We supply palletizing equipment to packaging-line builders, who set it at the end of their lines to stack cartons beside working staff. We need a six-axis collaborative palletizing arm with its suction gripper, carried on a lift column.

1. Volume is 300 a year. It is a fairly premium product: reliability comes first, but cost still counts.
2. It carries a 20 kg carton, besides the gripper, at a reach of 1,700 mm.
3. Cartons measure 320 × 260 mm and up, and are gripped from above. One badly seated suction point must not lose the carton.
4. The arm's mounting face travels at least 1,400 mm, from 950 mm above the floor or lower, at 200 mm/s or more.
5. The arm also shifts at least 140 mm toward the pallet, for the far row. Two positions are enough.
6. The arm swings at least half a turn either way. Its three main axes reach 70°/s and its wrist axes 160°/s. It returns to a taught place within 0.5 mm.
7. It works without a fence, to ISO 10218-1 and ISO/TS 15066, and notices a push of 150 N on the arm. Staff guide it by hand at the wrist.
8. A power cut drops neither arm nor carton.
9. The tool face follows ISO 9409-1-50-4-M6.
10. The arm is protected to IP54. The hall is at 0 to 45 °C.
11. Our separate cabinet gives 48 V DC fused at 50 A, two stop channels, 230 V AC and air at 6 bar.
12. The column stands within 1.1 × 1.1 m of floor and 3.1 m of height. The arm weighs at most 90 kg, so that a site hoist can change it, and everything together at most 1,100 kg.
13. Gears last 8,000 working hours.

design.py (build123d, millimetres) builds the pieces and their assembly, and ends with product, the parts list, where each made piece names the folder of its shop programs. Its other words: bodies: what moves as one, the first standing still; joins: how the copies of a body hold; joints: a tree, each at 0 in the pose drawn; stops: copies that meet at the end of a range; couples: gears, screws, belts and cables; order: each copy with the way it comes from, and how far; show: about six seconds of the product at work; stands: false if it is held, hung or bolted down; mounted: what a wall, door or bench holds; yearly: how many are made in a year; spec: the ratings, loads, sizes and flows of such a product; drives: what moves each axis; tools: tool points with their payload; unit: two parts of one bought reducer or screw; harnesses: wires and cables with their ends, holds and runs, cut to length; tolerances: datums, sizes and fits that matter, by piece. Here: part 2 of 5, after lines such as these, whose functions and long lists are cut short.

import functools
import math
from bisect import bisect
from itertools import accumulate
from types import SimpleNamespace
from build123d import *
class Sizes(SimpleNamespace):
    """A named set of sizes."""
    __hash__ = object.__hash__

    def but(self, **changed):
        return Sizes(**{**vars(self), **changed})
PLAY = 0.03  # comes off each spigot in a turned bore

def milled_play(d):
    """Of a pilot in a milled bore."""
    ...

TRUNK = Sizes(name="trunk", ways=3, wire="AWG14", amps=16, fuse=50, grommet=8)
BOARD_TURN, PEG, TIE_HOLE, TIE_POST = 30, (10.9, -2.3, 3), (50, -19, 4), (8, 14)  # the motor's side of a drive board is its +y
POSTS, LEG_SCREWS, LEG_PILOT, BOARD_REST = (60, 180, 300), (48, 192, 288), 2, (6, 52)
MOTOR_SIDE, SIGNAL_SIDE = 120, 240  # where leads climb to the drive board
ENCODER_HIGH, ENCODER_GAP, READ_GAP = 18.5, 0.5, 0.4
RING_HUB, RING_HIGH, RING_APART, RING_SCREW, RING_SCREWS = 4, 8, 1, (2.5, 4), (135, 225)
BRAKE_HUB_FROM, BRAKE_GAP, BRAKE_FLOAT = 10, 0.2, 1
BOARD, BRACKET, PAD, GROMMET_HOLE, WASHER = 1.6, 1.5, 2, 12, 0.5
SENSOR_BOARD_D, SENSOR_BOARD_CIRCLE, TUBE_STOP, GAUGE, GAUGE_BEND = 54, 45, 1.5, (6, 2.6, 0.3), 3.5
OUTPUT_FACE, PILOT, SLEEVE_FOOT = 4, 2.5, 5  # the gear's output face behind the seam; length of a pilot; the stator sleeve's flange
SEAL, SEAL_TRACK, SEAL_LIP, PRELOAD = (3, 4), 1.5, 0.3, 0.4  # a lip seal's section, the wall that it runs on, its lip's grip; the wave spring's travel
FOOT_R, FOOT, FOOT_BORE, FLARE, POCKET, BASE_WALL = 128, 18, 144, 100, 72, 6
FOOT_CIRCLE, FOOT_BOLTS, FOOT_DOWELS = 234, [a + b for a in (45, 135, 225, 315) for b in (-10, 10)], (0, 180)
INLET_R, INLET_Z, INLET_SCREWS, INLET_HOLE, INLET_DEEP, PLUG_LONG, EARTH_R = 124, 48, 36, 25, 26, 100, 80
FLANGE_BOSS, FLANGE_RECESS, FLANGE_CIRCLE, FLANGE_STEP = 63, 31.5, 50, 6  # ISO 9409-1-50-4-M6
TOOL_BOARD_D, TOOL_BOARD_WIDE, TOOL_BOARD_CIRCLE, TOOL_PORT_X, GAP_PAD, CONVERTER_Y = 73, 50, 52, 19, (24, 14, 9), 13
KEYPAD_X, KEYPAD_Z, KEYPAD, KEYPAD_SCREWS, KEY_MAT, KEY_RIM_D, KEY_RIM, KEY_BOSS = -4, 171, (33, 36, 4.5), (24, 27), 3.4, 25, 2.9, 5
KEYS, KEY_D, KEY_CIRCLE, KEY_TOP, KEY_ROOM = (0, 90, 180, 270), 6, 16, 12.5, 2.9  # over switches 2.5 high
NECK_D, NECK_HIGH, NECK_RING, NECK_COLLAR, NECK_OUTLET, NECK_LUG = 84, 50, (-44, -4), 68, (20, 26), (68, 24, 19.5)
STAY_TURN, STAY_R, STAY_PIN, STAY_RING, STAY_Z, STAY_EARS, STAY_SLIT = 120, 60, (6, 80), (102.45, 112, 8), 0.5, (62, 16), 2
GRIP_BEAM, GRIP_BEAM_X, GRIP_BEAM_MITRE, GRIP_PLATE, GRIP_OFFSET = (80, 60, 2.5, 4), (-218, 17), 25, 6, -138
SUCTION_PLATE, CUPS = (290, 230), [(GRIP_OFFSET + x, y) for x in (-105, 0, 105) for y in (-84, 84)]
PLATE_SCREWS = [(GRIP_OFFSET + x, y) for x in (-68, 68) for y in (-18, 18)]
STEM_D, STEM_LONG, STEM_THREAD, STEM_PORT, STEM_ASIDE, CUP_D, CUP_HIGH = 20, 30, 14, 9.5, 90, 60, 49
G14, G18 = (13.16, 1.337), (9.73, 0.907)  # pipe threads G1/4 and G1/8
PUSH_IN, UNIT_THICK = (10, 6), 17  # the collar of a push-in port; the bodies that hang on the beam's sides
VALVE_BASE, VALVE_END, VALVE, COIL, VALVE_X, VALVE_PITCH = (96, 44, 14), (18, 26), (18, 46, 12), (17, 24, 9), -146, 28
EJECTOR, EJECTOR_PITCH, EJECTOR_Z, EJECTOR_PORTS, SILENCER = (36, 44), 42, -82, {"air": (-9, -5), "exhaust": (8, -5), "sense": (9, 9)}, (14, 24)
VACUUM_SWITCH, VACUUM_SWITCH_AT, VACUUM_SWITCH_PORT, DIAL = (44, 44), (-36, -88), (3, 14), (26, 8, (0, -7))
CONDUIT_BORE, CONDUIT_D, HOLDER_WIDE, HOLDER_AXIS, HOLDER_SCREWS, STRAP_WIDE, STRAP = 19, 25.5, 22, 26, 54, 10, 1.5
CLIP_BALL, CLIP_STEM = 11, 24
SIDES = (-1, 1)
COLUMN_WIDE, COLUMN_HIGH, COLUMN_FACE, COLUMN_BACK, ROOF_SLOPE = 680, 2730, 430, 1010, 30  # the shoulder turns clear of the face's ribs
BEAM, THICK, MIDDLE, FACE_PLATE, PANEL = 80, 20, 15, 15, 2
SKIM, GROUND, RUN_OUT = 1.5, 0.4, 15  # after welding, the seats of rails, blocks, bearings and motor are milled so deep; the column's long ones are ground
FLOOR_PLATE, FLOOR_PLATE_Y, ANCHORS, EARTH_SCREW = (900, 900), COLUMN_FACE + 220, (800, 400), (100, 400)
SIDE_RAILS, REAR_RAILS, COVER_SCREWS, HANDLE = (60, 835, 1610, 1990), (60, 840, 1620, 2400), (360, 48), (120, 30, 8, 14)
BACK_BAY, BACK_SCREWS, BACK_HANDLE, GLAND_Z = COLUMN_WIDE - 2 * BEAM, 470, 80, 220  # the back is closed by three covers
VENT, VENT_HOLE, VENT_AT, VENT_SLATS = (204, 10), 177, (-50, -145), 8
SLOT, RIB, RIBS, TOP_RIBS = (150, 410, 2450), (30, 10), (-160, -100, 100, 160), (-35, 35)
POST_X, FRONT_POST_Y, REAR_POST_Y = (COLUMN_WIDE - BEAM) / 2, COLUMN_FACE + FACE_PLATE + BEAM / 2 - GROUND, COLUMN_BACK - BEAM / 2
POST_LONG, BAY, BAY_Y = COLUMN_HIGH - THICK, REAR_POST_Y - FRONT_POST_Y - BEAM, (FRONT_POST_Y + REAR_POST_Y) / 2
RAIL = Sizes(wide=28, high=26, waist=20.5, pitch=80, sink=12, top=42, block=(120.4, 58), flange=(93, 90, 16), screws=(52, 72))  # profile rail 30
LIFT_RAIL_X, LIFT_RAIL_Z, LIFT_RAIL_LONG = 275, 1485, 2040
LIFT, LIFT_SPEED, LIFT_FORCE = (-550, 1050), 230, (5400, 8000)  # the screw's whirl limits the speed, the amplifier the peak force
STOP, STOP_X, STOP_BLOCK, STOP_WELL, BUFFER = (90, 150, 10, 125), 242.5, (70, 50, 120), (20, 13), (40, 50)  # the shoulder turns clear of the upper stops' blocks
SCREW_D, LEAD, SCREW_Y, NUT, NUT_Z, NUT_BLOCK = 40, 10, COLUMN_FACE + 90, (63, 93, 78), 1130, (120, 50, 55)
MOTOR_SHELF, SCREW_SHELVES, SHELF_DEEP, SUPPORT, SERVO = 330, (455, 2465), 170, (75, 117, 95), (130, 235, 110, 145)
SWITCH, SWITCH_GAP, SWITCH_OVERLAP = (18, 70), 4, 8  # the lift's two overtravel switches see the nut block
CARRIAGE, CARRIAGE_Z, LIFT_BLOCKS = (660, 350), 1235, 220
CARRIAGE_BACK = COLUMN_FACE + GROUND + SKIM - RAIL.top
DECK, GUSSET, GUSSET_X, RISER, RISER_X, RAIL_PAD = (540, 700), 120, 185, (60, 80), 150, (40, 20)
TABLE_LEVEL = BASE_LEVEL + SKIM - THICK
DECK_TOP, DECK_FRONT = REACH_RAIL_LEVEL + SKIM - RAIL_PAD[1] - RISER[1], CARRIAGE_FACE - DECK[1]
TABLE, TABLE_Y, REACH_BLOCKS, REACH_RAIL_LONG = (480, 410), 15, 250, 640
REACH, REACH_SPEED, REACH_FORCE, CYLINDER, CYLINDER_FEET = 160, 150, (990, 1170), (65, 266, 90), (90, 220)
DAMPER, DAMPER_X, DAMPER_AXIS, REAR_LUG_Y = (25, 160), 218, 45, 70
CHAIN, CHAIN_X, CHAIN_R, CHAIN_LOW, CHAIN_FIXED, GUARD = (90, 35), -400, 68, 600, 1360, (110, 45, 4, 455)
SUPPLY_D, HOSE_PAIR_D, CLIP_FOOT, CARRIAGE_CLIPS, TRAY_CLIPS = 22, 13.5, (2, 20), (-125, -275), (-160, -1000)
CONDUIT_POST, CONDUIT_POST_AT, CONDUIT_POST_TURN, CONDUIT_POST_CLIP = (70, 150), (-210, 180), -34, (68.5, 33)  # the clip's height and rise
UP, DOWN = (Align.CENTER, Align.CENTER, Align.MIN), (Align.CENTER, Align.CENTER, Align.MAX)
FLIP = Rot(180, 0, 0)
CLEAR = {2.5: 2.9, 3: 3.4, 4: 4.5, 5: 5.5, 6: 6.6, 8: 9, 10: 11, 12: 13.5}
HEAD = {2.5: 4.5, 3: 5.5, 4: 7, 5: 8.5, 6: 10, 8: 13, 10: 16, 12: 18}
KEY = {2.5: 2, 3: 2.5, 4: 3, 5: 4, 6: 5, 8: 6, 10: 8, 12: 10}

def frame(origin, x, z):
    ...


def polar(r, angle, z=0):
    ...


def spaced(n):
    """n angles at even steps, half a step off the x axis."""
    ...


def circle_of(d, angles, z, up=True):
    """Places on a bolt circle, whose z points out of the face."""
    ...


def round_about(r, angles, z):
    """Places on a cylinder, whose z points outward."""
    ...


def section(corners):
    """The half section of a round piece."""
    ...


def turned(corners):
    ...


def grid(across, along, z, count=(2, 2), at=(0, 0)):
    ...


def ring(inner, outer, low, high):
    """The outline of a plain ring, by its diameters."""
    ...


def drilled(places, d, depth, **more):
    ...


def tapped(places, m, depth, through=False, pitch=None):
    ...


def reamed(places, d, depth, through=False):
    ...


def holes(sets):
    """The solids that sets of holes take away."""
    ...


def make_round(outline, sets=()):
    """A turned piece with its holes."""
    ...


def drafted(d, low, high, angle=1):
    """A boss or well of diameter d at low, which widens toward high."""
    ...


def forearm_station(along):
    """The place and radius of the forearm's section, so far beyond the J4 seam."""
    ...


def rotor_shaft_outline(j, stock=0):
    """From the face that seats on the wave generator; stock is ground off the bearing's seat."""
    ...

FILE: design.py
def rotor_shaft_holes(j):
    return [drilled(circle_of(j.input_circle, spaced(6), 0, False), j.input_m + 0.2, j.carrier + 0.5)]


def flats_from(j):
    return j.plate_back + BRAKE_HUB_FROM - BRAKE_FLOAT - j.input_end


def make_rotor_shaft(j):
    with BuildPart() as shaft:
        revolve(section(rotor_shaft_outline(j)), Axis.Z)
        with Locations((0, 0, flats_from(j))), GridLocations(j.back.flats + 10, 0, 2, 1):
            Box(10, 40, 40, align=UP, mode=Mode.SUBTRACT)  # flats that drive the brake's disc
        add(holes(rotor_shaft_holes(j)), mode=Mode.SUBTRACT)
    return shaft.part


def stack_from(j):
    return j.input_end + PILOT + 2


def lead_level(j):
    return stack_from(j) + j.stack + j.winding / 2 + 0.5


def stator_sleeve_outline(j):
    """From the face that seats on the gear; this flange lies on thermal paste, and passes the motor's heat on to gear and housing."""
    r, pilot, shelf, long = j.stator_d / 2 + 0.025, (j.stator_d + 1 - PLAY) / 2, stack_from(j) - j.gear_back, j.plate_seat - j.gear_back
    return [(r - 1.2, -2), (pilot, -2, 0.4), (pilot, 0), (j.plate_d / 2, 0), (j.plate_d / 2, SLEEVE_FOOT, 0.4), (j.sleeve_d / 2, SLEEVE_FOOT), (j.sleeve_d / 2, long),
            (r, long, 0.5), (r, shelf), (r - 1.2, shelf)]


def stator_sleeve_holes(j):
    return [drilled(round_about(j.sleeve_d / 2, (MOTOR_SIDE, SIGNAL_SIDE), lead_level(j) - j.gear_back), j.back.lead_bush[0], 5),
            drilled(circle_of(j.tie_circle, spaced(6), 0, False), CLEAR[j.tie_m], SLEEVE_FOOT + 0.5)]


def make_lead_bush(b):
    hole, long = b.lead_bush
    r = hole / 2 - 0.05
    return make_round([(r - 0.7, -long), (r, -long), (r, 0), (r + 1, 0), (r + 1, 0.8), (r - 0.7, 0.8, 0.4)])


def bearing_plate_outline(j):
    b, pilot = j.back, j.stator_d / 2 + 0.01
    seat, floor = b.bearing[2] / 2, b.bearing[3] + b.spring[3] - PILOT
    rim, boss, bore = b.plate - LEG_PILOT, (b.cage_bore - milled_play(b.cage_bore)) / 2, b.bearing[1] / 2 + 1.5
    return [(seat, -PILOT, 0.5), (pilot, -PILOT, 0.5), (pilot, 0), (j.plate_d / 2, 0), (j.plate_d / 2, rim, 0.3), (boss, rim), (boss, b.plate, 0.4), (bore, b.plate), (bore, floor), (seat, floor)]


BRAKE_SCREWS = (30, 150, 270)


def bearing_plate_holes(j):
    b = j.back
    rim = b.plate - LEG_PILOT
    return [drilled(circle_of(j.tie_circle, spaced(6), rim), CLEAR[j.tie_m], rim + 0.5), tapped(circle_of(b.post_circle, LEG_SCREWS, rim), b.m, rim + PILOT + 0.5, through=True),
            tapped(circle_of(b.brake_circle, BRAKE_SCREWS, b.plate), b.m, b.plate + PILOT + 0.5, through=True)]


def leg_long(b):
    return LEG_PILOT + b.brake_high + ENCODER_GAP + ENCODER_HIGH


def encoder_housing_outline(b):
    """A cup over brake and encoder, from its ceiling. One bore centres it on the bearing plate, and the reader in it."""
    seat, high, bore, r = (b.tube_bearing[2] + PLAY) / 2, b.tube_bearing[3] + 1.5, b.cage_bore / 2, b.deck_d / 2
    return [(seat + 3, high), (seat, high, 0.4), (seat, 1.5), (seat - 1.5, 1.5), (seat - 1.5, 0), (bore, 0), (bore, -leg_long(b), 0.4), (r, -leg_long(b)), (r, b.deck), (seat + 3, b.deck)]


def encoder_housing_holes(b):
    return [drilled(circle_of(b.post_circle, LEG_SCREWS, b.deck), CLEAR[b.m], b.deck + leg_long(b) + 0.5), tapped(circle_of(b.post_circle, POSTS, b.deck + b.boss), b.m, b.stud),
            tapped(circle_of(b.reader_circle, (30, 210), b.deck), 2.5, b.deck + 0.5, through=True)]


def make_encoder_housing(b):
    with BuildPart() as cage:
        revolve(section(encoder_housing_outline(b)), Axis.Z)
        with Locations((0, 0, -0.5)), PolarLocations(b.deck_d / 4, 3, POSTS[0] + 60):
            Box(b.deck_d / 2 + 2, b.window, leg_long(b), align=DOWN, mode=Mode.SUBTRACT)  # windows between three legs
        with Locations(*circle_of(b.post_circle, POSTS, b.deck)):
            Cylinder(b.m, b.boss, align=UP)  # under the drive board
        add(holes(encoder_housing_holes(b)), mode=Mode.SUBTRACT)
    return cage.part


def cable_bracket_sketch(b):
    with BuildSketch() as spider:
        Circle(GROMMET_HOLE / 2 + 6)
        with PolarLocations(b.post_circle / 4, 3, POSTS[0]):
            SlotCenterToCenter(b.post_circle / 2, 2 * b.m + 1.5)
        with PolarLocations(b.post_circle / 2, 3, POSTS[0]):
            Circle(CLEAR[b.m] / 2, mode=Mode.SUBTRACT)
        Circle(GROMMET_HOLE / 2, mode=Mode.SUBTRACT)
        Rectangle(GROMMET_HOLE + 2, 3, align=(Align.MIN, Align.CENTER), mode=Mode.SUBTRACT)  # lets the wires out when the board is changed
    return spider.sketch


def drive_board_sketch(b):
    with BuildSketch() as board:
        Circle(b.board_d / 2)
        with PolarLocations(b.board_flat + 10, 3, -BOARD_TURN):
            Rectangle(20, b.board_d, mode=Mode.SUBTRACT)  # leads climb past these flats
        Circle(b.board_bore / 2, mode=Mode.SUBTRACT)
        with PolarLocations(b.post_circle / 2, 3, POSTS[0] - BOARD_TURN):
            Circle((b.m + 0.3) / 2, mode=Mode.SUBTRACT)
        if b.neck_feed is TRUNK:
            with Locations(Rot(0, 0, -BOARD_TURN) * Pos(*TIE_HOLE[:2])):
                Circle(TIE_HOLE[2] / 2, mode=Mode.SUBTRACT)
    return board.sketch


def drive_board_holes(b):
    """For the pegs of the trunk's sockets."""
    trunks = [b.sockets[name] for name, feed in (("bore", b.bore_feed), ("neck", b.neck_feed)) if feed is TRUNK]
    return [drilled([Pos(x + side * PEG[0], y + PEG[1], BOARD) for side in SIDES], PEG[2], BOARD + 0.5) for x, y, _ in trunks]


def sensor_board_sketch():
    with BuildSketch() as board:
        Circle(SENSOR_BOARD_D / 2)
        Circle(GROMMET_HOLE / 2, mode=Mode.SUBTRACT)
        with PolarLocations(SENSOR_BOARD_CIRCLE / 2, 2, 90):
            Circle(1.35, mode=Mode.SUBTRACT)
    return board.sketch


def sensor_pad_sketch():
    """It leaves the solder joints of the gauges' leads free."""
    with BuildSketch() as pad:
        Circle(SENSOR_BOARD_D / 2 - 7)
        SlotOverall(SENSOR_BOARD_D - 1, 8, 90)
        Circle(GROMMET_HOLE / 2 + 3, mode=Mode.SUBTRACT)
        with PolarLocations(SENSOR_BOARD_CIRCLE / 2, 2, 90):
            Circle(CLEAR[2.5] / 2, mode=Mode.SUBTRACT)
    return pad.sketch


def gauge_pads(k):
    """x, y and turn of a gauge's solder pads on the sensor board, which lies face down."""
    angle = -90 * k - (6, -20)[k % 2]
    return *polar(SENSOR_BOARD_D / 2 - 3.5, angle)[:2], angle + 90


def tool_board_sketch():
    with BuildSketch() as board:
        Circle(TOOL_BOARD_D / 2)
        Rectangle(TOOL_BOARD_WIDE, TOOL_BOARD_D + 1, mode=Mode.INTERSECT)
        with PolarLocations(TOOL_BOARD_CIRCLE / 2, 2, 90):
            Circle(1.6, mode=Mode.SUBTRACT)
    return board.sketch


def keypad_sketch(hole=2.5):
    with BuildSketch() as pad:
        RectangleRounded(*KEYPAD)
        with GridLocations(*KEYPAD_SCREWS, 2, 2):
            Circle(hole / 2, mode=Mode.SUBTRACT)
    return pad.sketch


def make_flat(sketch, thickness, sets=()):
    """A board, or a piece cut from sheet, with its drilled holes."""
    with BuildPart() as piece:
        extrude(sketch, thickness, (0, 0, 1))
        if sets:
            add(holes(sets), mode=Mode.SUBTRACT)
    return piece.part


def make_key_mat():
    outline, keys = keypad_sketch(KEY_BOSS + 0.15), circle_of(KEY_CIRCLE, KEYS, 0)
    with BuildPart() as mat:
        extrude(outline, KEY_MAT, (0, 0, 1))
        add([p * turned([(0, 1), (KEY_D / 2, 1), (KEY_D / 2 - 0.3, KEY_TOP, 0.6), (0, KEY_TOP)]) for p in keys])
        add([p * drafted(KEY_D + 2, KEY_ROOM, -1, 5) for p in keys], mode=Mode.SUBTRACT)
    return mat.part


# ================================================================ bought pieces of a joint
def gear_housing_holes(j):
    return [tapped(circle_of(j.tie_circle, spaced(6), j.gear_back - OUTPUT_FACE), j.tie_m, 2 * j.tie_m),
            drilled(circle_of(j.flange_circle, spaced(j.flange_n), j.out_long), CLEAR[j.flange_m], j.flange + 0.5)]


def make_gear_housing(j):
    """Circular spline and the crossed roller bearing's outer ring; from the output face."""
    r, back, lip, front = j.body_d / 2 - 0.01, j.gear_back - OUTPUT_FACE, (j.stator_d + 1) / 2, j.out_long - j.flange
    return make_round([(j.out_d / 2 + 0.45, 1), (r, 1, 0.8), (r, front), (j.flange_d / 2, front), (j.flange_d / 2, j.out_long), (r, j.out_long), (r, back, 0.8), (lip, back),
                       (lip, back - PILOT), (j.shaft_d / 2 + 0.45, back - PILOT), (j.shaft_d / 2 + 0.45, j.out_long - 2), (j.out_d / 2 + 0.45, j.out_long - 2)], gear_housing_holes(j))


def gear_output_holes(j):
    return [tapped(circle_of(j.out_circle, spaced(j.out_n), 0, False), j.out_m, 2 * j.out_m)]


def make_gear_output(j):
    """Flexspline and the crossed roller bearing's inner ring."""
    bore, pilot, long = j.shaft_d / 2 + 0.45, j.shaft_d / 2 + 5, j.out_long - 2.3
    return make_round([(bore, 3), (pilot, 3), (pilot, 0), (j.out_d / 2, 0, 0.5), (j.out_d / 2, long, 0.5), (bore, long)], gear_output_holes(j))


def wave_generator_holes(j):
    return [tapped(circle_of(j.input_circle, spaced(6), j.input_end - OUTPUT_FACE), j.input_m, j.input_long - 0.8, through=True)]


def make_wave_generator(j):
    back, end, r = j.gear_back - OUTPUT_FACE - PILOT + 0.4, j.input_end - OUTPUT_FACE, j.input_d / 2 - 0.01
    return make_round([(j.bore / 2, 3.5), (j.shaft_d / 2, 3.5), (j.shaft_d / 2, back), (r, back), (r, end, 0.4), (j.bore / 2, end)], wave_generator_holes(j))


def make_stator(j):
    with BuildPart() as stack:
        revolve(section(ring(j.gap_d, j.stator_d, 0, j.stack)), Axis.Z)
        with PolarLocations(j.gap_d / 2, j.slots):
            Box(2.4, 1.2, j.stack, align=UP, mode=Mode.SUBTRACT)  # slot mouths
    return stack.part


def make_windings(j):
    with BuildPart() as windings:
        for low in (-j.winding, j.stack):
            revolve(section(ring(j.gap_d + 2.6, j.stator_d - 5, low, low + j.winding)), Axis.Z)
        with Locations((0, 0, -j.winding), (0, 0, j.stack + j.winding)), PolarLocations((j.gap_d + j.stator_d) / 4, j.slots, 180 / j.slots):
            Box((j.stator_d - j.gap_d) / 2, 1, 1.5 * j.winding, mode=Mode.SUBTRACT)  # between the coils
    return windings.part


def make_rotor(j):
    with BuildPart() as rotor:
        revolve(section(ring(j.rotor_bore, j.gap_d - 1.2, -2, j.stack + 2)), Axis.Z)
        with PolarLocations(j.gap_d / 2, j.poles):
            Box(6, 0.5, 3 * j.stack, mode=Mode.SUBTRACT)  # between the magnets
    return rotor.part


def make_bearing_ring(bearing, outer):
    _, bore, outside, wide = bearing
    race, balls, rim = (bore + 0.32 * (outside - bore)) / 2 + 0.06 * outer, wide / 4, (outside if outer else bore) / 2
    return make_round([(rim, 0), (race, 0), (race, balls), (race + balls, 2 * balls), (race, 3 * balls), (race, wide), (rim, wide)])


def make_wave_spring(b):
    """At its free height."""
    outer, inner, thick, high = b.spring
    wave = (high + PRELOAD - thick) / 2
    edges = [Edge.make_spline([Vector(polar(d / 2, a, wave + wave * math.cos(math.radians(3 * a)))) for a in range(0, 360, 10)], periodic=True) for d in (inner, outer)]
    with BuildPart() as spring:
        extrude(Face.make_surface_from_curves(*edges), thick, (0, 0, 1))
    return spring.part


def brake_levels(b):
    """Where the coil, the armature and the disc end."""
    return 0.6 * b.brake_high, 0.75 * b.brake_high, 0.875 * b.brake_high


def make_brake_body(b):
    coil, _, disc = brake_levels(b)
    with BuildPart() as body:
        revolve(section(ring(b.brake_hub + 0.8, b.brake_d, 0, coil)), Axis.Z)
        revolve(section(ring(b.brake_hub + 0.8, b.brake_d, disc, b.brake_high)), Axis.Z)
        with PolarLocations(b.brake_circle / 2, 3, BRAKE_SCREWS[0]):
            Cylinder(b.m, b.brake_high, align=UP)
            Hole(CLEAR[b.m] / 2)
    return body.part


def make_brake_armature(b):
    """Drawn lifted, against the coil."""
    coil, armature, _ = brake_levels(b)
    return make_round(ring(b.brake_hub + 2, b.brake_d - 0.5, coil, armature - BRAKE_GAP), [drilled(circle_of(b.brake_circle, BRAKE_SCREWS, armature), 2 * b.m + 0.2, 9)])


def make_brake_disc(b):
    """Its hub floats on the shaft's flats, so that both linings lift and both bear."""
    _, armature, disc = brake_levels(b)
    with BuildPart() as rotor:
        revolve(section(ring(0, b.brake_hub, BRAKE_HUB_FROM, b.brake_high + ENCODER_GAP - BRAKE_FLOAT)), Axis.Z)
        revolve(section(ring(0, b.brake_circle - 2 * b.m - 2, armature - BRAKE_GAP / 2, disc - BRAKE_GAP / 2)), Axis.Z)
        with BuildSketch():
            Circle(b.brake_seat / 2 + 0.03)
            Rectangle(b.flats + 0.06, b.brake_hub, mode=Mode.INTERSECT)
        extrude(amount=2 * b.brake_high, mode=Mode.SUBTRACT)
    return rotor.part


def encoder_ring_holes(bore):
    m, long = RING_SCREW
    return [tapped(round_about(bore / 2 + long, RING_SCREWS, RING_HUB / 2), m, long + 0.5, through=True)]


def make_encoder_ring(b, bore):
    """A hub with two set screws; the magnetic track is its rim."""
    hub = bore / 2 + RING_SCREW[1]
    return make_round([(bore / 2, 0), (hub, 0), (hub, RING_HUB), (b.ring_d / 2, RING_HUB), (b.ring_d / 2, RING_HIGH), (bore / 2, RING_HIGH)], encoder_ring_holes(bore))


def make_encoder_reader(b):
    """Its head reads both rims from the side, so the rings may lie a millimetre high or low."""
    under = ENCODER_HIGH - BOARD
    with BuildPart() as reader:
        revolve(section(ring(b.tube + 2 * RING_SCREW[1] + 3, b.cage_bore - 0.1, under, ENCODER_HIGH)), Axis.Z)
        with Locations((b.ring_d / 2 + READ_GAP + 3, 0, under)):
            Box(6, 10, under - RING_HUB, align=DOWN)  # read head
        with Locations(Rot(0, 0, SIGNAL_SIDE) * Pos(b.cage_bore / 2 - 4.5, 0, under)):
            Box(5, 10, 3, align=DOWN)  # socket
        add(holes([drilled(circle_of(b.reader_circle, (30, 210), ENCODER_HIGH), 2.7, 2)]), mode=Mode.SUBTRACT)
    return reader.part


def make_strain_gauge():
    """Bent to the root of a spoke."""
    wide, long, thick = GAUGE
    with BuildPart() as gauge:
        with BuildSketch(Plane.YZ):
            with Locations((0, GAUGE_BEND)):
                Circle(GAUGE_BEND)
                Circle(GAUGE_BEND - thick, mode=Mode.SUBTRACT)
            Rectangle(long, GAUGE_BEND, mode=Mode.INTERSECT)
        extrude(amount=wide / 2, both=True)
    return gauge.part


def make_grommet(bore):
    r, hole = bore / 2, GROMMET_HOLE / 2
    return make_round([(r, -2), (hole + 2, -2, 0.8), (hole + 2, 0), (hole, 0), (hole, BOARD), (hole + 2, BOARD), (hole + 2, BOARD + 2, 0.8), (r, BOARD + 2)])


def make_tie_post():
    (d, high), shank = TIE_POST, TIE_HOLE[2] / 2 + 0.05
    return make_round([(0, -4), (shank, -4, 0.6), (shank, 0), (d / 2, 0), (d / 2, high, 0.6), (0, high)])


def make_seam_seal(j):
    """Its lip points out of the joint, and is drawn free."""
    track, r, wide = j.track_d / 2, j.seal_d / 2 + 0.1, SEAL[1]
    return make_round([(r, 0.2), (r, wide, 0.3), (track + 0.4, wide), (track - SEAL_LIP, 1.6), (track - SEAL_LIP, 0.6), (track + 0.7, 0.6), (track + 1.2, wide - 1), (r - 1.3, wide - 1), (r - 1.3, 0.2)])


def make_block(*sizes):
    with BuildPart() as block:
        Box(*sizes, align=UP)
    return block.part


# ================================================================ fasteners and sockets
def make_cap_screw(m, long):
    with BuildPart() as screw:
        revolve(section([(0, -long), (m / 2, -long), (m / 2, 0), (HEAD[m] / 2, 0), (HEAD[m] / 2, m, m / 10), (0, m)]), Axis.Z)
        with BuildSketch(Plane.XY.offset(m)):
            RegularPolygon(KEY[m] / 2, 6, major_radius=False)
        extrude(amount=-0.55 * m, mode=Mode.SUBTRACT)
    return screw.part


def make_sunk_screw(m, long):
    with BuildPart() as screw:
        revolve(section([(0, -long), (m / 2, -long), (m / 2, -0.62 * m), (1.12 * m, 0), (0, 0)]), Axis.Z)
        with BuildSketch():
            RegularPolygon(KEY[min(m - 1, 6)] / 2, 6, major_radius=False)
        extrude(amount=-0.44 * m, mode=Mode.SUBTRACT)
    return screw.part


def make_tapping_screw():
    return make_round([(0, -6.5), (1.1, -6.5, 0.6), (1.1, 0), (2, 0), (2, 1.6, 0.6), (0, 1.6)])


def make_dowel(d, long):
    return make_round([(0, 0), (d / 2, 0, d / 10), (d / 2, long, d / 10), (0, long)])


def make_diamond_pin(d, long):
    """Its shank is pressed in; its head slides, and is relieved toward the other dowel, along x."""
    shank, head = (d + PLAY) / 2, d / 2 - PLAY
    with BuildPart() as pin:
        revolve(section([(0, 0), (shank, 0, d / 10), (shank, long / 2), (head, long / 2), (head, long, d / 10), (0, long)]), Axis.Z)
        with BuildSketch(Plane.XY.offset(long / 2)):
            Circle(d)
            Polygon((0.35 * d, 0), (0, 0.7 * d), (-0.35 * d, 0), (0, -0.7 * d), align=None, mode=Mode.SUBTRACT)
        extrude(amount=long, mode=Mode.SUBTRACT)
    return pin.part


def make_hexagon(flats, high, outline, bore=0):
    """A hexagon that stands on z = 0, with a turned part and a bore through both."""
    with BuildPart() as piece:
        with BuildSketch():
            RegularPolygon(flats / 2, 6, major_radius=False)
        extrude(amount=high)
        revolve(section(outline), Axis.Z)
        if bore:
            Hole(bore / 2)
    return piece.part


def make_standoff(b, long):
    blank = make_hexagon(HEAD[b.m], long, ring(0, b.m, -b.stud, 0))
    with BuildPart() as standoff:
        add(blank)
        with Locations((0, 0, long)):
            Cylinder(b.m / 2, b.stud, align=DOWN, mode=Mode.SUBTRACT)
    return standoff.part


def make_tool_socket():
    blank = make_hexagon(10, 2.5, ring(0, 8, -8, 4))
    with BuildPart() as socket:
        add(blank)
        with Locations((0, 0, 4)), PolarLocations(2.2, 8):
            Hole(0.4, 4)
    return socket.part


def make_base_socket():
    with BuildPart() as socket:
        with BuildSketch():
            RectangleRounded(INLET_SCREWS + 8, INLET_SCREWS + 8, 4)
            with GridLocations(INLET_SCREWS, INLET_SCREWS, 2, 2):
                Circle(CLEAR[3] / 2, mode=Mode.SUBTRACT)
        extrude(amount=4)
        revolve(section([(0, -INLET_DEEP), (INLET_HOLE / 2 - 0.5, -INLET_DEEP), (INLET_HOLE / 2 - 0.5, 1), (20, 1), (20, 22), (0, 22)]), Axis.Z)
    return socket.part


def make_base_plug():
    return make_round([(0, 22), (20, 22), (20, 10), (23, 10, 1), (23, 40, 2), (20, 40), (20, 80), (16, 84), (16, PLUG_LONG, 2), (0, PLUG_LONG)])


# ================================================================ gripper and conduit
GRIP_BEAM_PLACE = frame((GRIP_BEAM_X[0], 0, -NECK_HIGH - GRIP_BEAM[0] / 2), (0, 0, 1), (1, 0, 0))
VALVE_PLACE, VALVE_SCREWS = Pos(VALVE_X, 0, -NECK_HIGH), grid(VALVE_PITCH, 0, VALVE_BASE[2], (2, 1))
VALVE_SEATS = grid(VALVE_PITCH, 0, VALVE_BASE[2], (3, 1))
VALVE_OUTLETS = [frame((at.position.X, side * VALVE_BASE[1] / 2, VALVE_BASE[2] / 2), (1, 0, 0), (0, side, 0)) for at in VALVE_SEATS for side in SIDES]
VALVE_INLET, VALVE_LEAD = (frame((-VALVE_BASE[0] / 2 - VALVE_END[0], y, z), (0, 0, 1), (-1, 0, 0)) for y, z in ((-10, 9), (10, 18)))
EJECTOR_SCREWS, VACUUM_SWITCH_SCREWS = grid(0, EJECTOR[1] - 10, UNIT_THICK, (1, 2)), [Pos(side * 16, side * 16, UNIT_THICK) for side in SIDES]
VACUUM_PORT = frame((0, -EJECTOR[1] / 2, UNIT_THICK / 2), (1, 0, 0), (0, -1, 0))
NECK_PORTS = {name: frame((r, -NECK_LUG[1] / 2, NECK_RING[1] - NECK_LUG[2] / 2), (1, 0, 0), (0, -1, 0)) for name, r in (("air", 50), ("signals", 62))}
STAY_SCREWS = [frame((STAY_EARS[1] / 2, side * STAY_EARS[0], STAY_RING[2] / 2), (0, 1, 0), (1, 0, 0)) for side in SIDES]
STEM_PORT_PLACE = frame((STEM_D / 2, 0, -STEM_PORT), (0, 1, 0), (1, 0, 0))


def beam_side(x, z, side):
    """A place on the gripper beam's side, whose y points up."""
    return frame((x, side * GRIP_BEAM[1] / 2, z), (-side, 0, 0), (0, side, 0))


EJECTORS = [beam_side(GRIP_OFFSET + k * EJECTOR_PITCH, EJECTOR_Z, side) for k in (-1, 0, 1) for side in SIDES]  # one for each cup, in the same order
VACUUM_SWITCH_PLACE = beam_side(*VACUUM_SWITCH_AT, -1)


def push_in_collar():
    d, long = PUSH_IN
    return turned([(2, -4), (d / 2, -4), (d / 2, long, 0.6), (2, long)])


def make_neck_rotor():
    """Its top is the tool side of ISO 9409-1-50-4-M6. The stator runs between its two collars; air and signals leave by the stub below."""
    r, collar, pilot, (stub, long) = FLANGE_BOSS / 2, NECK_COLLAR / 2, (FLANGE_RECESS - PLAY) / 2, NECK_OUTLET
    low, high = NECK_RING[0] - 0.1, NECK_RING[1] + 0.1
    return make_round([(0, -NECK_HIGH - long), (stub / 2, -NECK_HIGH - long, 1), (stub / 2, -NECK_HIGH), (collar, -NECK_HIGH, 0.5), (collar, low), (r, low), (r, high), (collar, high),
                       (collar, 0, 0.5), (pilot, 0), (pilot, 4, 0.5), (13.5, 4), (13.5, -36), (0, -36)],
                      [drilled(circle_of(FLANGE_CIRCLE, spaced(4), 0), CLEAR[6], NECK_HIGH + 0.5), reamed(circle_of(FLANGE_CIRCLE, (270,), 0), 6, 6)])


def make_neck_stator():
    """Air and signals come in at the lug on +x, whose slot takes the stay pin."""
    (low, high), (reach, wide, deep), bore = NECK_RING, NECK_LUG, FLANGE_BOSS / 2 + 0.1
    with BuildPart() as stator:
        revolve(section([(bore, low), (NECK_D / 2, low, 2), (NECK_D / 2, high, 2), (bore, high)]), Axis.Z)
        with BuildSketch(Plane.XY.offset(high)):
            with Locations((reach, 0)):
                RectangleRounded(reach - bore - 2, wide, 1, align=(Align.MAX, Align.CENTER))
            with Locations((STAY_R, 0)):
                SlotCenterToCenter(3, STAY_PIN[0] + 0.2, mode=Mode.SUBTRACT)
        extrude(amount=-deep)
        add([at * push_in_collar() for at in NECK_PORTS.values()])
    return stator.part


def stay_half_sketch(with_pin):
    """One half of the split collar that clamps on the J6 housing."""
    (bore, outside, _), (screw_r, wide) = STAY_RING, STAY_EARS
    with BuildSketch() as stay:
        Circle(outside / 2)
        RectangleRounded(wide, 2 * (screw_r + 6), 2)
        if with_pin:
            RectangleRounded(STAY_R + 8, wide, 2, align=(Align.MIN, Align.CENTER))
        Circle(bore / 2, mode=Mode.SUBTRACT)
        split(bisect_by=Plane.YZ.offset(STAY_SLIT / 2))
    return stay.sketch


def stay_half_holes(with_pin):
    high, ear = STAY_RING[2], (STAY_EARS[1] - STAY_SLIT) / 2 + 0.5
    if with_pin:
        return [reamed([Pos(STAY_R, 0, high)], STAY_PIN[0], high + 0.5, through=True), drilled(STAY_SCREWS, CLEAR[4], ear)]
    return [tapped(STAY_SCREWS, 4, ear, through=True)]


def make_stay_half(with_pin):
    return make_flat(stay_half_sketch(with_pin), STAY_RING[2], stay_half_holes(with_pin))


def gripper_beam():
    """A box section along z. The two flange screws that its slanted end leaves covered pass through its floor."""
    wall, floor, own = GRIP_BEAM[2] + 0.5, -NECK_HIGH - GRIP_BEAM[0], lambda places: [GRIP_BEAM_PLACE.inverse() * at for at in places]
    units = [at * p * Pos(0, 0, -UNIT_THICK) for at, spots in (*((at, EJECTOR_SCREWS) for at in EJECTORS), (VACUUM_SWITCH_PLACE, VACUUM_SWITCH_SCREWS)) for p in spots]
    return bar(box_section(*GRIP_BEAM), GRIP_BEAM_X[1] - GRIP_BEAM_X[0], mitres=(0, GRIP_BEAM_MITRE), sets=[
        drilled(own([Pos(0, 0, -NECK_HIGH)]), NECK_OUTLET[0] + 0.5, wall), drilled(own(circle_of(FLANGE_CIRCLE, spaced(4)[1:3], floor, False)), 11, wall),
        drilled(own(circle_of(FLANGE_CIRCLE, spaced(4), -NECK_HIGH) + [Pos(x, y, floor) * FLIP for x, y in PLATE_SCREWS]), CLEAR[6], wall),
        tapped(own(units + [VALVE_PLACE * p * Pos(0, 0, -VALVE_BASE[2]) for p in VALVE_SCREWS]), 3, wall, through=True)])


def suction_plate_sketch():
    with BuildSketch() as plate:
        with Locations((GRIP_OFFSET, 0)):
            RectangleRounded(*SUCTION_PLATE, 20)
            RectangleRounded(112, 134, 15, mode=Mode.SUBTRACT)
            with GridLocations(212, 0, 2, 1):
                RectangleRounded(52, 134, 15, mode=Mode.SUBTRACT)
    return plate.sketch


def suction_plate_holes():
    return [drilled([Pos(x, y, GRIP_PLATE) for x, y in spots], d, GRIP_PLATE + 0.5) for spots, d in ((PLATE_SCREWS, CLEAR[6]), (CUPS, 10.5))]


def cup_stem_outline():
    """Threaded M10 above its shoulder."""
    return [(0, -STEM_LONG), (STEM_D / 2, -STEM_LONG, 0.5), (STEM_D / 2, 0, 0.5), (5, 0), (5, STEM_THREAD, 1), (0, STEM_THREAD)]


def cup_stem_holes():
    low = Pos(0, 0, -STEM_LONG) * FLIP
    return [drilled([low], 5, STEM_LONG - STEM_PORT, through=False), tapped([low], G14[0], 11, pitch=G14[1]), tapped([STEM_PORT_PLACE], G18[0], 11, pitch=G18[1])]


def make_cup_fitting():
    return make_hexagon(17, -6, [(0, -15), (6, -15), (6, -1), (G14[0] / 2, -1), (G14[0] / 2, 9.5), (0, 9.5)], 6)


def make_suction_cup():
    r, low = CUP_D / 2, -CUP_HIGH
    return make_round([(6, -6), (6, -15), (12, -17), (r - 5.5, -25), (r - 14, -34), (r - 1.5, low), (r, low), (r, low + 1.5), (r - 10.5, -34), (r - 2, -27), (r - 2, -22), (r - 8, -15), (13, -11), (12, -6)])


def make_push_in_fitting():
    return make_hexagon(13, 10, [(0, -6), (G18[0] / 2, -6), (G18[0] / 2, 1), (5.5, 1), (5.5, 16, 0.6), (0, 16)], 4)


def make_push_in_elbow(pipe=G18, flats=13, needle=False):
    top = [(2, 22), (2, 26), (4.5, 26), (4.5, 31, 0.5), (0, 31)] if needle else [(0, 22)]
    foot = make_hexagon(flats, 6, [(0, -6), (pipe[0] / 2, -6), (pipe[0] / 2, 1), (6.2, 1), (6.2, 22, 2), *top])
    with BuildPart() as elbow:
        add(foot)
        with Locations(frame((0, 0, 14), (0, 1, 0), (1, 0, 0))):
            Cylinder(5.5, 20, align=UP)
            Cylinder(2, 20, align=UP, mode=Mode.SUBTRACT)
        with Locations((0, 0, 17)):
            Cylinder(2.5, 24, align=DOWN, mode=Mode.SUBTRACT)
    return elbow.part


def make_valve_base():
    """Air and the valves' cable come in at the block on -x; each valve has an outlet on both sides."""
    long, wide, high = VALVE_BASE
    with BuildPart() as base:
        Box(long, wide, high, align=UP)
        with Locations((-(long + VALVE_END[0]) / 2, 0, 0)):
            Box(VALVE_END[0], wide, VALVE_END[1], align=UP)
        chamfer(base.edges().group_by(Axis.Z)[-1], 2)
        add([at * push_in_collar() for at in (*VALVE_OUTLETS, VALVE_INLET, VALVE_LEAD)])
        add(holes([drilled(VALVE_SCREWS, CLEAR[3], high + 0.5)]), mode=Mode.SUBTRACT)
    return base.part


def make_valve():
    """With the button of its manual override at one end."""
    with BuildPart() as valve:
        Box(*VALVE, align=UP)
        chamfer(valve.edges().filter_by(Axis.X).group_by(Axis.Z)[-1], 3)
        with Locations((0, (COIL[1] + VALVE[1]) / 4 - 1.5, VALVE[2])):
            Cylinder(3, 3, align=UP)
    return valve.part


def make_valve_coil():
    with BuildPart() as coil:
        Box(*COIL, align=UP)
        fillet(coil.edges().filter_by(Axis.Y).group_by(Axis.Z)[-1], 6)
    return coil.part


def make_wall_unit(size, screw_places, ports, tapped_ports=()):
    """A body that is screwed to the beam's side, with its push-in ports."""
    with BuildPart() as unit:
        with BuildSketch():
            RectangleRounded(*size, 4)
        extrude(amount=UNIT_THICK)
        chamfer(unit.edges().group_by(Axis.Z)[-1], 1.5)
        add([at * push_in_collar() for at in ports])
        add(holes([drilled(screw_places, CLEAR[3], UNIT_THICK + 0.5), *tapped_ports]), mode=Mode.SUBTRACT)
    return unit.part


def ejector_port(name):
    return Pos(*EJECTOR_PORTS[name], UNIT_THICK)


EXHAUST = tapped([ejector_port("exhaust")], G18[0], 8, pitch=G18[1])


def make_ejector():
    return make_wall_unit(EJECTOR, EJECTOR_SCREWS, [ejector_port("air"), ejector_port("sense"), VACUUM_PORT], [EXHAUST])


def make_silencer():
    d, long = SILENCER
    return make_round([(0, -6), (G18[0] / 2, -6), (G18[0] / 2, 0), (d / 2 - 1, 0), (d / 2 - 1, 3), (d / 2, 3, 0.5), (d / 2, long, 2), (0, long)])


def make_vacuum_switch():
    return make_wall_unit(VACUUM_SWITCH, VACUUM_SWITCH_SCREWS, [Pos(*VACUUM_SWITCH_PORT, UNIT_THICK)])


def make_dial():
    d, high, _ = DIAL
    return make_round([(d / 2 - 5, 0), (d / 2, 0), (d / 2, high, 1), (d / 2 - 4, high), (d / 2 - 5, high - 3)])


def strap_outline(radii):
    low, high = radii
    return [(low, -STRAP_WIDE / 2), (low + STRAP, -STRAP_WIDE / 2), (high + STRAP, STRAP_WIDE / 2), (high, STRAP_WIDE / 2)]


def strap_foot(radii):
    return 1.7 * max(radii) - 0.7 * min(radii) + 0.05


def clip_ring_sketch():
    with BuildSketch() as clip:
        with Locations((HOLDER_AXIS, 0)):
            Circle(CONDUIT_D / 2 + 6)
            Rectangle(HOLDER_AXIS - 3, 26, align=(Align.MAX, Align.CENTER))
            Circle(CONDUIT_D / 2, mode=Mode.SUBTRACT)
    return clip.sketch


def make_conduit_holder():
    """A clip round the conduit, whose axis is z. It stands on a foot at x = 0."""
    clip = clip_ring_sketch()
    with BuildPart() as holder:
        extrude(clip, HOLDER_WIDE / 2, both=True)
        Box(4, HOLDER_SCREWS + 12, HOLDER_WIDE, align=(Align.MIN, Align.CENTER, Align.CENTER))
        add(holes([drilled(holder_screws(), CLEAR[4], 5)]), mode=Mode.SUBTRACT)
    return holder.part


def strap_ring(s):
    """The middle of a strap's clip, with z along the conduit."""
    return Pos(strap_foot(s.radii) + s.high, 0, 0) * Rot(s.swivel, 0, 0) * Rot(0, s.lean, 0) * Pos(CLIP_STEM, 0, 0)


def make_strap_clip(s):
    """A ring on a ball joint, whose saddle the strap passes through."""
    foot, outside = strap_foot(s.radii), CONDUIT_D / 2 + 6
    with BuildPart() as holder:
        with Locations((foot, 0, 0)):
            Box(4, 26, HOLDER_WIDE, align=(Align.MIN, Align.CENTER, Align.CENTER))
        with Locations(frame((foot + s.high, 0, 0), (0, 0, 1), (-1, 0, 0))):
            Sphere(CLIP_BALL / 2)
            Cylinder(4.5, s.high - 2, align=UP)
        with Locations(strap_ring(s) * Rot(0, -90, 0)):
            Cylinder(4, CLIP_STEM, align=UP)
        with Locations(strap_ring(s)):
            Cylinder(outside, HOLDER_WIDE)
            Cylinder(CONDUIT_D / 2, HOLDER_WIDE, mode=Mode.SUBTRACT)
        revolve(section(strap_outline(s.radii)), Axis.Z, mode=Mode.SUBTRACT)
    return holder.part


def holder_screws():
    return [frame((4, side * HOLDER_SCREWS / 2, 0), (0, 0, 1), (1, 0, 0)) for side in (-1, 1)]


def forearm_strap(along):
    slant = forearm_station(along)[0].z_dir.Z
    return tuple(forearm_station(along + side * slant * STRAP_WIDE / 2)[1] + 0.04 for side in (1, -1))


# ================================================================ lift column: sawn and cut steel
def box_section(w, h, wall, corner):
    return {"type": "box", "w": w, "h": h, "wall": wall, "r": corner}


def bar(profile, long, sets=(), mitres=(0, 0), seat=None, skim=SKIM):
    """A sawn length along z; seat: from which y to which its +x side is machined."""
    return Sizes(profile=profile, long=long, sets=sets, mitres=mitres, seat=seat, skim=skim)


def flat_section(w, h):
    return {"type": "rect", "w": w, "h": h}


def make_bar(b):
    kind, w, h, wall, corner = (b.profile.get(key) for key in ("type", "w", "h", "wall", "r"))
    with BuildPart() as piece:
        with BuildSketch(Plane.XY.offset(-w)):
            if kind == "box":
                RectangleRounded(w, h, corner)
                RectangleRounded(w - 2 * wall, h - 2 * wall, corner - wall, mode=Mode.SUBTRACT)
            elif kind == "angle":
                Polygon((0, 0), (w, 0), (w, wall), (wall, wall), (wall, h), (0, h), align=None)
            elif kind == "channel":
                Polygon((-w / 2, 0), (w / 2, 0), (w / 2, h), (w / 2 - wall, h), (w / 2 - wall, wall), (wall - w / 2, wall), (wall - w / 2, h), (-w / 2, h), align=None)
            else:
                Rectangle(w, h)
        extrude(amount=b.long + 2 * w)
        for z, mitre, keep in zip((0, b.long), b.mitres, (Keep.TOP, Keep.BOTTOM)):
            split(bisect_by=Plane((0, 0, z), z_dir=(-math.tan(math.radians(mitre)), 0, 1)), keep=keep)
        if b.seat:
            with Locations((w / 2, sum(b.seat) / 2, 0)):
                Box(2 * b.skim, b.seat[1] - b.seat[0], b.long, align=UP, mode=Mode.SUBTRACT)
        if b.sets:
            add(holes(b.sets), mode=Mode.SUBTRACT)
    return piece.part


def beam_holes(m, spots, vent=None, face=BEAM / 2):
    """Tapped holes at (y, z) in a beam's +x wall, which is one diameter thick; without them, a vent in the wall across."""
    return [tapped([frame((face, y, z), (0, 0, 1), (1, 0, 0)) for y, z in spots], m, m + 0.5, through=True)] if spots else [drilled(round_about(BEAM / 2, (180,), vent), 5, 5.5)]


FALL, SLANT = math.tan(math.radians(ROOF_SLOPE)), 1 / math.cos(math.radians(ROOF_SLOPE))
FRAME, EAVES, RAFTER_LONG = box_section(BEAM, BEAM, 5, 10), COLUMN_HIGH - BEAM * SLANT, (BAY + BEAM) * SLANT
FACE_SCREWS, ROOF_SCREWS = range(75, POST_LONG, 320), (100, RAFTER_LONG - 40)

STOP_SCREWS = [frame((STOP[2], y, STOP[3] / 2 + side * 40), (0, 0, 1), (1, 0, 0)) for y in (45, 125) for side in SIDES]
STOP_BUFFER = frame((COLUMN_FACE - CARRIAGE_BACK + THICK / 2, 0, STOP[3] / 2), (1, 0, 0), (0, -1, 0))
STOPS = [frame((side * STOP_X, COLUMN_FACE, CARRIAGE_Z + travel + end * (CARRIAGE[1] / 2 + BUFFER[1])), (0, -1, 0), (-end, 0, 0)) * Pos(0, 0, -STOP[3] / 2)
         for end, travel in zip(SIDES, LIFT) for side in SIDES]
LOWER_STOPS, UPPER_STOPS = STOPS[:2], STOPS[2:]
STOP_BLOCKS = [frame((side * STOP_X, COLUMN_FACE - STOP_BLOCK[0] / 2, at.position.Z), (0, -1, 0), (0, 0, 1)) for side, at in zip(SIDES, UPPER_STOPS)]
STOP_BLOCK_SCREWS = [frame((STOP_BLOCK[0] / 2, 0, z), (0, 0, 1), (1, 0, 0)) for z in (40, STOP_BLOCK[2] - 20)]
STOP_BLOCK_BUFFER = STOP_BLOCKS[0].inverse() * UPPER_STOPS[0] * STOP_BUFFER


def rail_screws(long, z=RAIL.high - RAIL.sink):
    return grid(RAIL.pitch, 0, z, (round((long + 10) / RAIL.pitch), 1))


BARS = {
    "Front post": bar(box_section(BEAM, BEAM, 8, 12), POST_LONG, beam_holes(8, [(0, z) for z in FACE_SCREWS], face=BEAM / 2 - GROUND), seat=(-BEAM / 2, BEAM / 2), skim=GROUND),
    "Rear post": bar(FRAME, EAVES - (BAY + BEAM / 2) * FALL - THICK, beam_holes(0, (), 300), (0, -ROOF_SLOPE)),
    "Rafter": bar(FRAME, RAFTER_LONG, beam_holes(5, [(0, z - BEAM / 2 * FALL) for z in ROOF_SCREWS]), (-ROOF_SLOPE, -ROOF_SLOPE)),
    "Side rail": bar(FRAME, BAY, beam_holes(5, [(a * COVER_SCREWS[1] / 2, (BAY + b * COVER_SCREWS[0]) / 2) for a in SIDES for b in SIDES])),
    "Cross rail": bar(FRAME, BACK_BAY, beam_holes(0, (), 60)),
    "Rear rail": bar(FRAME, BACK_BAY, beam_holes(5, [(a * COVER_SCREWS[1] / 2, (BACK_BAY + b * BACK_SCREWS) / 2) for a in SIDES for b in SIDES])),
    "Face rib": bar(flat_section(*RIB), POST_LONG),
    "Top rib": bar(flat_section(*RIB), COLUMN_HIGH - SLOT[2]),
    "Stop bracket": bar({"type": "angle", "w": STOP[0], "h": STOP[1], "wall": STOP[2]}, STOP[3],
                        [drilled(STOP_SCREWS, CLEAR[10], STOP[2] + 0.5), tapped([STOP_BUFFER], 10, STOP[2] + 0.5, through=True)]),
    "Stop block": bar(flat_section(*STOP_BLOCK[:2]), STOP_BLOCK[2],
                      [drilled(STOP_BLOCK_SCREWS, CLEAR[12], STOP_BLOCK[0] + 0.5, well=STOP_WELL), tapped([STOP_BLOCK_BUFFER], 10, 14)]),
    "Riser": bar(box_section(RISER[1], RISER[0], 6, 9), DECK[1] - 6, [drilled(round_about(RISER[0] / 2, (90,), 60), 5, 6.5)]),
    "Rail pad": bar(flat_section(*RAIL_PAD[::-1]), REACH_RAIL_LONG, seat=(-RAIL.wide / 2, RAIL_PAD[0] / 2),  # the shoulder that is left lines the rail up
                    sets=[tapped([frame((RAIL_PAD[1] / 2 - SKIM, 0, REACH_RAIL_LONG / 2), (0, 0, 1), (1, 0, 0)) * p for p in rail_screws(REACH_RAIL_LONG, 0)], 8, 13)]),
    "Chain guard": bar({"type": "channel", "w": GUARD[0], "h": GUARD[1], "wall": GUARD[2]}, GUARD[3]),
}


def upright(x, y, z):
    """The place of a plate that stands across the column; it grows toward -y."""
    return frame((x, y, z), (1, 0, 0), (0, -1, 0))


def sideways(x, y, z, side=1):
    return frame((x, y, z), (0, side, 0), (side, 0, 0))


def plate(thick, corners, sets=(), bores=(), slots=(), radius=0, seats=(), pilot=0, jig=()):
    """Cut from sheet: its corners, its drilled holes, and the bores (places, d) and slots (x, y, w, h) that the laser cuts.
    Seats, and a pilot bore at the origin, are machined after welding; jig lists the holes that hold it for welding and milling."""
    return Sizes(thick=thick, corners=corners, sets=sets, bores=bores, slots=slots, radius=radius, seats=seats, pilot=pilot, jig=jig, skim=SKIM if jig else GROUND)


def jig_holes(p):
    return [drilled([Pos(x, y, p.thick) for x, y in p.jig], 6.5, p.thick + 0.5)]


def cut_seat(x, y, w, h, under=False):
    return Sizes(x=x, y=y, w=w, h=h, under=under)


def oblong(w, h, low=None):
    low = -h / 2 if low is None else low
    return [(-w / 2, low), (w / 2, low), (w / 2, low + h), (-w / 2, low + h)]


def plate_sketch(p):
    with BuildSketch() as flat:
        Polygon(*p.corners, align=None)
        if p.radius:
            fillet(flat.vertices(), p.radius)
        for places, d in p.bores:
            with Locations(*[tuple(at.position)[:2] for at in places]):
                Circle(d / 2, mode=Mode.SUBTRACT)
        for x, y, w, h in p.slots:
            with Locations((x, y)):
                RectangleRounded(w, h, 8, mode=Mode.SUBTRACT)
    return flat.sketch


def make_plate(p):
    sketch = plate_sketch(p)
    with BuildPart() as piece:
        extrude(sketch, p.thick, (0, 0, 1))
        for s in p.seats:
            with BuildSketch(Plane.XY.offset(0 if s.under else p.thick - p.skim)), Locations((s.x, s.y)):
                RectangleRounded(s.w, s.h, 10) if p.jig else Rectangle(s.w, s.h)
            extrude(amount=p.skim, mode=Mode.SUBTRACT)
        if p.pilot:
            Cylinder(p.pilot / 2, p.thick, align=UP, mode=Mode.SUBTRACT)
        if p.sets:
            add(holes([*p.sets, *jig_holes(p)]), mode=Mode.SUBTRACT)
    return piece.part


FACE_PLACE = upright(0, COLUMN_FACE + FACE_PLATE, THICK)
LIFT_RAILS = [frame((side * LIFT_RAIL_X, COLUMN_FACE + GROUND, LIFT_RAIL_Z), (0, 0, 1), (0, -1, 0)) for side in SIDES]
FACE_HOLES = [Pos(side * POST_X, z, FACE_PLATE) for side in SIDES for z in FACE_SCREWS]
ROOF_HOLES = [Pos(side * POST_X, z, PANEL) for side in SIDES for z in ROOF_SCREWS]
GUARD_HOLES = grid(400, SCREW_SHELVES[1] - SCREW_SHELVES[0], PANEL)
GUARD_PLACE = frame((0, COLUMN_FACE + FACE_PLATE + 10 + SHELF_DEEP, (sum(SCREW_SHELVES) + MIDDLE) / 2), (-1, 0, 0), (0, 1, 0))
SWITCH_HOLES = [Pos(0, NUT_Z + NUT_BLOCK[1] / 2 + travel + end * (NUT_BLOCK[1] / 2 - SWITCH_OVERLAP) - GUARD_PLACE.position.Z, PANEL) for end, travel in zip(SIDES, LIFT)]
SWITCH_REACH = GUARD_PLACE.position.Y + PANEL - SCREW_Y - NUT_BLOCK[2] - SWITCH_GAP
GLAND_HOLES = grid(60, 0, PANEL, (3, 1), (-30, GLAND_Z - sum(REAR_RAILS[:2]) / 2))[::-1]
LIFT_BLOCK_SCREWS = [a * b for a in grid(2 * LIFT_RAIL_X, LIFT_BLOCKS, THICK) for b in grid(*RAIL.screws[::-1], 0)]
REACH_BLOCK_SCREWS = [a * b for a in grid(2 * RISER_X, REACH_BLOCKS, THICK, at=(0, TABLE_Y)) for b in grid(*RAIL.screws[::-1], 0)]
NUT_BLOCK_SCREWS = grid(84, 26, THICK, at=(0, NUT_Z + NUT_BLOCK[1] / 2 - CARRIAGE_Z))
NUT_SCREWS = [a + b for a in (0, 180) for b in (-45, -15, 15, 45)]
CYLINDER_SCREWS = grid(*CYLINDER_FEET, MIDDLE, at=(0, THICK / 2 + CYLINDER[2] + CYLINDER[1] / 2))
POST_CLIP = frame((0, CONDUIT_POST_CLIP[0], 8), (0, 0, 1), polar(1, CONDUIT_POST_CLIP[1]))
SHELF = oblong(COLUMN_WIDE - 2 * BEAM, SHELF_DEEP, COLUMN_FACE + FACE_PLATE + 10 - SCREW_Y)
SHELF_JIG = oblong(400, 80, -20)
HOSE_CLIP, CARRIAGE_CLIP = (Pos(x, CARRIAGE[1] / 2 - 14, THICK) for x in CARRIAGE_CLIPS)
SUPPLY_CLIPS = [frame((CLIP_FOOT[1], y, 0), (0, -1, 0), (0, 0, -1)) for y in TRAY_CLIPS]
EAR, TRAY_WIDE = CHAIN_X - GUARD[0] / 2 - 5, -2 * CHAIN_X - COLUMN_WIDE


def chain_screws(z, at=(0, 0)):
    return grid(CHAIN[0] - 24, 0, z, (2, 1), at)


def cover_screws(low, high, apart=COVER_SCREWS[0]):
    return grid(apart, high - low - COVER_SCREWS[1], PANEL)


def cover(low, high, slots=(), bay=BAY, apart=COVER_SCREWS[0], bores=()):
    return plate(PANEL, oblong(bay - 4, high - low - COVER_SCREWS[1] + 20), bores=[(cover_screws(low, high, apart), 6.5), *bores], slots=slots, radius=4)


def carriage_plate():
    (x, z), ear = (v / 2 for v in CARRIAGE), 90
    return plate(THICK, [(-x, -z), (x, -z), (x, z), (EAR, z), (EAR, z - ear), (-x, z - ear)], radius=6, jig=oblong(180, 300),
                 seats=[cut_seat(middle, 0, wide + 4, CARRIAGE[1] + 2 * RUN_OUT, True) for middle, wide in ((-LIFT_RAIL_X, RAIL.flange[1]), (0, NUT_BLOCK[0]), (LIFT_RAIL_X, RAIL.flange[1]))],
                 sets=[drilled(LIFT_BLOCK_SCREWS + NUT_BLOCK_SCREWS, CLEAR[10], THICK + 0.5), tapped(chain_screws(THICK, (CHAIN_X, z - 20)), 6, THICK + 0.5, through=True),
                       tapped([HOSE_CLIP, CARRIAGE_CLIP], 5, 10)])


def face_plate():
    """Each rail is pushed against the outer shoulder of its seat."""
    on_face = FACE_PLACE.inverse()
    return plate(FACE_PLATE, oblong(COLUMN_WIDE, POST_LONG, 0), slots=[(0, (SLOT[1] + SLOT[2]) / 2 - THICK, SLOT[0], SLOT[2] - SLOT[1])],
                 seats=[cut_seat(side * (LIFT_RAIL_X - 1), LIFT_RAIL_Z - THICK, RAIL.wide + 2, LIFT_RAIL_LONG + 2 * RUN_OUT) for side in SIDES],
                 sets=[drilled(FACE_HOLES, CLEAR[8], FACE_PLATE + 0.5, sink=2.24 * 8),
                       tapped([on_face * at * p for at in LIFT_RAILS for p in rail_screws(LIFT_RAIL_LONG, 0)], 8, FACE_PLATE - GROUND + 0.5, through=True),
                       tapped([on_face * at * p * Pos(0, 0, -STOP[2]) for at in LOWER_STOPS for p in STOP_SCREWS], 10, FACE_PLATE + 0.5, through=True),
                       tapped([on_face * at * p * Pos(0, 0, -STOP_BLOCK[0]) for at in STOP_BLOCKS for p in STOP_BLOCK_SCREWS], 12, FACE_PLATE + 0.5, through=True)])


def shelf_seat(wide, under=False):
    return cut_seat(0, SHELF[0][1] + SHELF_DEEP / 2, wide + 4, SHELF_DEEP + 2 * RUN_OUT, under)


def support_shelf(thick, slots=()):
    """It carries a bearing of the ball screw, and the guard on its rear edge. All three shelves are bored in line, from the posts' ground faces."""
    face = thick - SKIM
    return plate(thick, SHELF, [tapped(circle_of(SUPPORT[2], spaced(4), face), 10, face + 0.5, through=True),
                                tapped([frame((side * 200, SHELF[2][1], face - MIDDLE / 2), (1, 0, 0), (0, 1, 0)) for side in SIDES], 5, 11)],
                 slots=slots, jig=SHELF_JIG, seats=[shelf_seat(SUPPORT[1])], pilot=SUPPORT[0] + milled_play(SUPPORT[0]))


YOKE_DEEP = TABLE_LEVEL - DECK_TOP - DAMPER_AXIS
PLATES = {
    "Floor plate": plate(THICK, oblong(*FLOOR_PLATE), [tapped([Pos(*EARTH_SCREW, THICK)], 6, 12)], bores=[(grid(*ANCHORS, 0, (2, 3)), 22)], radius=30),
    "Face plate": face_plate(),
    "Thrust shelf": support_shelf(THICK),
    "Screw shelf": support_shelf(MIDDLE, [(0, -60, SCREW_D + 3, 120)]),
    "Motor shelf": plate(MIDDLE, SHELF, [tapped(circle_of(SERVO[3], spaced(4), MIDDLE), 8, MIDDLE + 0.5, through=True)],
                         jig=SHELF_JIG, seats=[shelf_seat(SERVO[0], True)], pilot=SERVO[2] + milled_play(SERVO[2])),
    "Nut shim": plate(SKIM, oblong(*NUT_BLOCK[:2], NUT_Z - CARRIAGE_Z), bores=[(NUT_BLOCK_SCREWS, CLEAR[10])], radius=4),  # its gauge is chosen at assembly, to put the nut on the screw's line
    "Screw guard": plate(PANEL, oblong(COLUMN_WIDE - 2 * BEAM - 20, SCREW_SHELVES[1] - SCREW_SHELVES[0] + 30), bores=[(GUARD_HOLES, 6.5), (SWITCH_HOLES, SWITCH[0] + 0.4)], radius=4),
    "Top strip": plate(3, oblong(COLUMN_WIDE, BEAM)),
    "Gable panel": plate(3, [(0, 0), (BAY, 0), (BAY, EAVES - BAY * FALL - SIDE_RAILS[-1] - BEAM / 2), (0, EAVES - SIDE_RAILS[-1] - BEAM / 2)]),
    "Chain tray": plate(6, oblong(TRAY_WIDE, 1060, -1040), [tapped(chain_screws(6), 6, 6.5, through=True), tapped(SUPPLY_CLIPS, 5, 6.5, through=True)]),
    "Roof panel": plate(PANEL, oblong(COLUMN_WIDE - 20, RAFTER_LONG - 3, 3), bores=[(ROOF_HOLES, 6.5)], radius=4),
    "Back panel": cover(*REAR_RAILS[:2], bay=BACK_BAY, apart=BACK_SCREWS, bores=[(GLAND_HOLES, 20.4)]),
    "Back cover": cover(*REAR_RAILS[1:3], bay=BACK_BAY, apart=BACK_SCREWS),
    "Lower cover": cover(*SIDE_RAILS[:2]),
    "Vent cover": cover(*SIDE_RAILS[1:3], [(*VENT_AT, VENT_HOLE, VENT_HOLE)]),
    "Upper cover": cover(*SIDE_RAILS[2:]),
    "Carriage plate": carriage_plate(),
    "Deck": plate(MIDDLE, oblong(*DECK, DECK_FRONT), [tapped(CYLINDER_SCREWS, 8, MIDDLE + 0.5, through=True)], slots=[(0, -150, 180, 240)], radius=10),
    "Gusset": plate(MIDDLE, [(0, 0), (10 - DECK[1], 0), (10 - DECK[1], -15), (0, -GUSSET)]),
    "Riser end": plate(6, oblong(2 * RISER_X + RISER[0], RISER[1] - 2, 0)),
    "Damper lug": plate(THICK, oblong(56, DAMPER_AXIS + 25, -DAMPER_AXIS), [tapped([Pos(0, 0, THICK)], DAMPER[0], THICK + 0.5, True, 1.5)]),
    "Arm table": plate(THICK, oblong(*TABLE, TABLE_Y - TABLE[1] / 2), radius=10, jig=oblong(TABLE[0] - 44, 200),
                       seats=[cut_seat(0, TABLE_Y, 2 * FOOT_R + 4, TABLE[1] + 2 * RUN_OUT),
                              *(cut_seat(side * RISER_X, end * (THICK + 8 + REACH_BLOCKS) / 2, RAIL.flange[1] + 4, REACH_BLOCKS, True) for side in SIDES for end in SIDES)],
                       sets=[drilled(REACH_BLOCK_SCREWS, CLEAR[10], THICK + 0.5), tapped(circle_of(FOOT_CIRCLE, FOOT_BOLTS, THICK - SKIM), 10, THICK, through=True),
                             reamed(circle_of(FOOT_CIRCLE, FOOT_DOWELS, THICK - SKIM), 8, 11)]),
    "Yoke": plate(THICK, oblong(TABLE[0], YOKE_DEEP + 25, -25), bores=[([Pos()], 18)], slots=[(side * RISER_X, YOKE_DEEP - 112, RISER[0] + 12, 200) for side in SIDES], radius=6),
    "Conduit post": plate(8, oblong(*CONDUIT_POST, 0), [tapped([POST_CLIP * p * Pos(0, 0, -4) for p in holder_screws()], 4, 8.5, through=True)]),
}


def make_handle():
    long, high, d, bend = HANDLE
    with BuildPart() as handle:
        with BuildLine(Plane.XZ) as path:
            FilletPolyline((-long / 2, 0), (-long / 2, high), (long / 2, high), (long / 2, 0), radius=bend)
        with BuildSketch(Plane.XY), Locations((-long / 2, 0)):
            Circle(d / 2)
        sweep(path=path.wire())
    return handle.part


def nut_block_holes():
    toward = upright(0, CARRIAGE_BACK - SCREW_Y + THICK, CARRIAGE_Z - NUT_Z)
    return [tapped(circle_of(NUT[2], NUT_SCREWS, 0, False), 8, 19), tapped([toward * p for p in NUT_BLOCK_SCREWS], 10, 19)]


def make_nut_block():
    wide, high, behind = NUT_BLOCK
    with BuildPart() as block:
        with Locations((0, behind, 0)):
            Box(wide, SCREW_Y - CARRIAGE_BACK + behind, high, align=(Align.CENTER, Align.MAX, Align.MIN))
        revolve(section([(0, -1), (NUT[0] / 2 + 2, -1), (NUT[0] / 2, 1), (NUT[0] / 2, high), (0, high)]), Axis.Z, mode=Mode.SUBTRACT)
        add(holes(nut_block_holes()), mode=Mode.SUBTRACT)
    return block.part
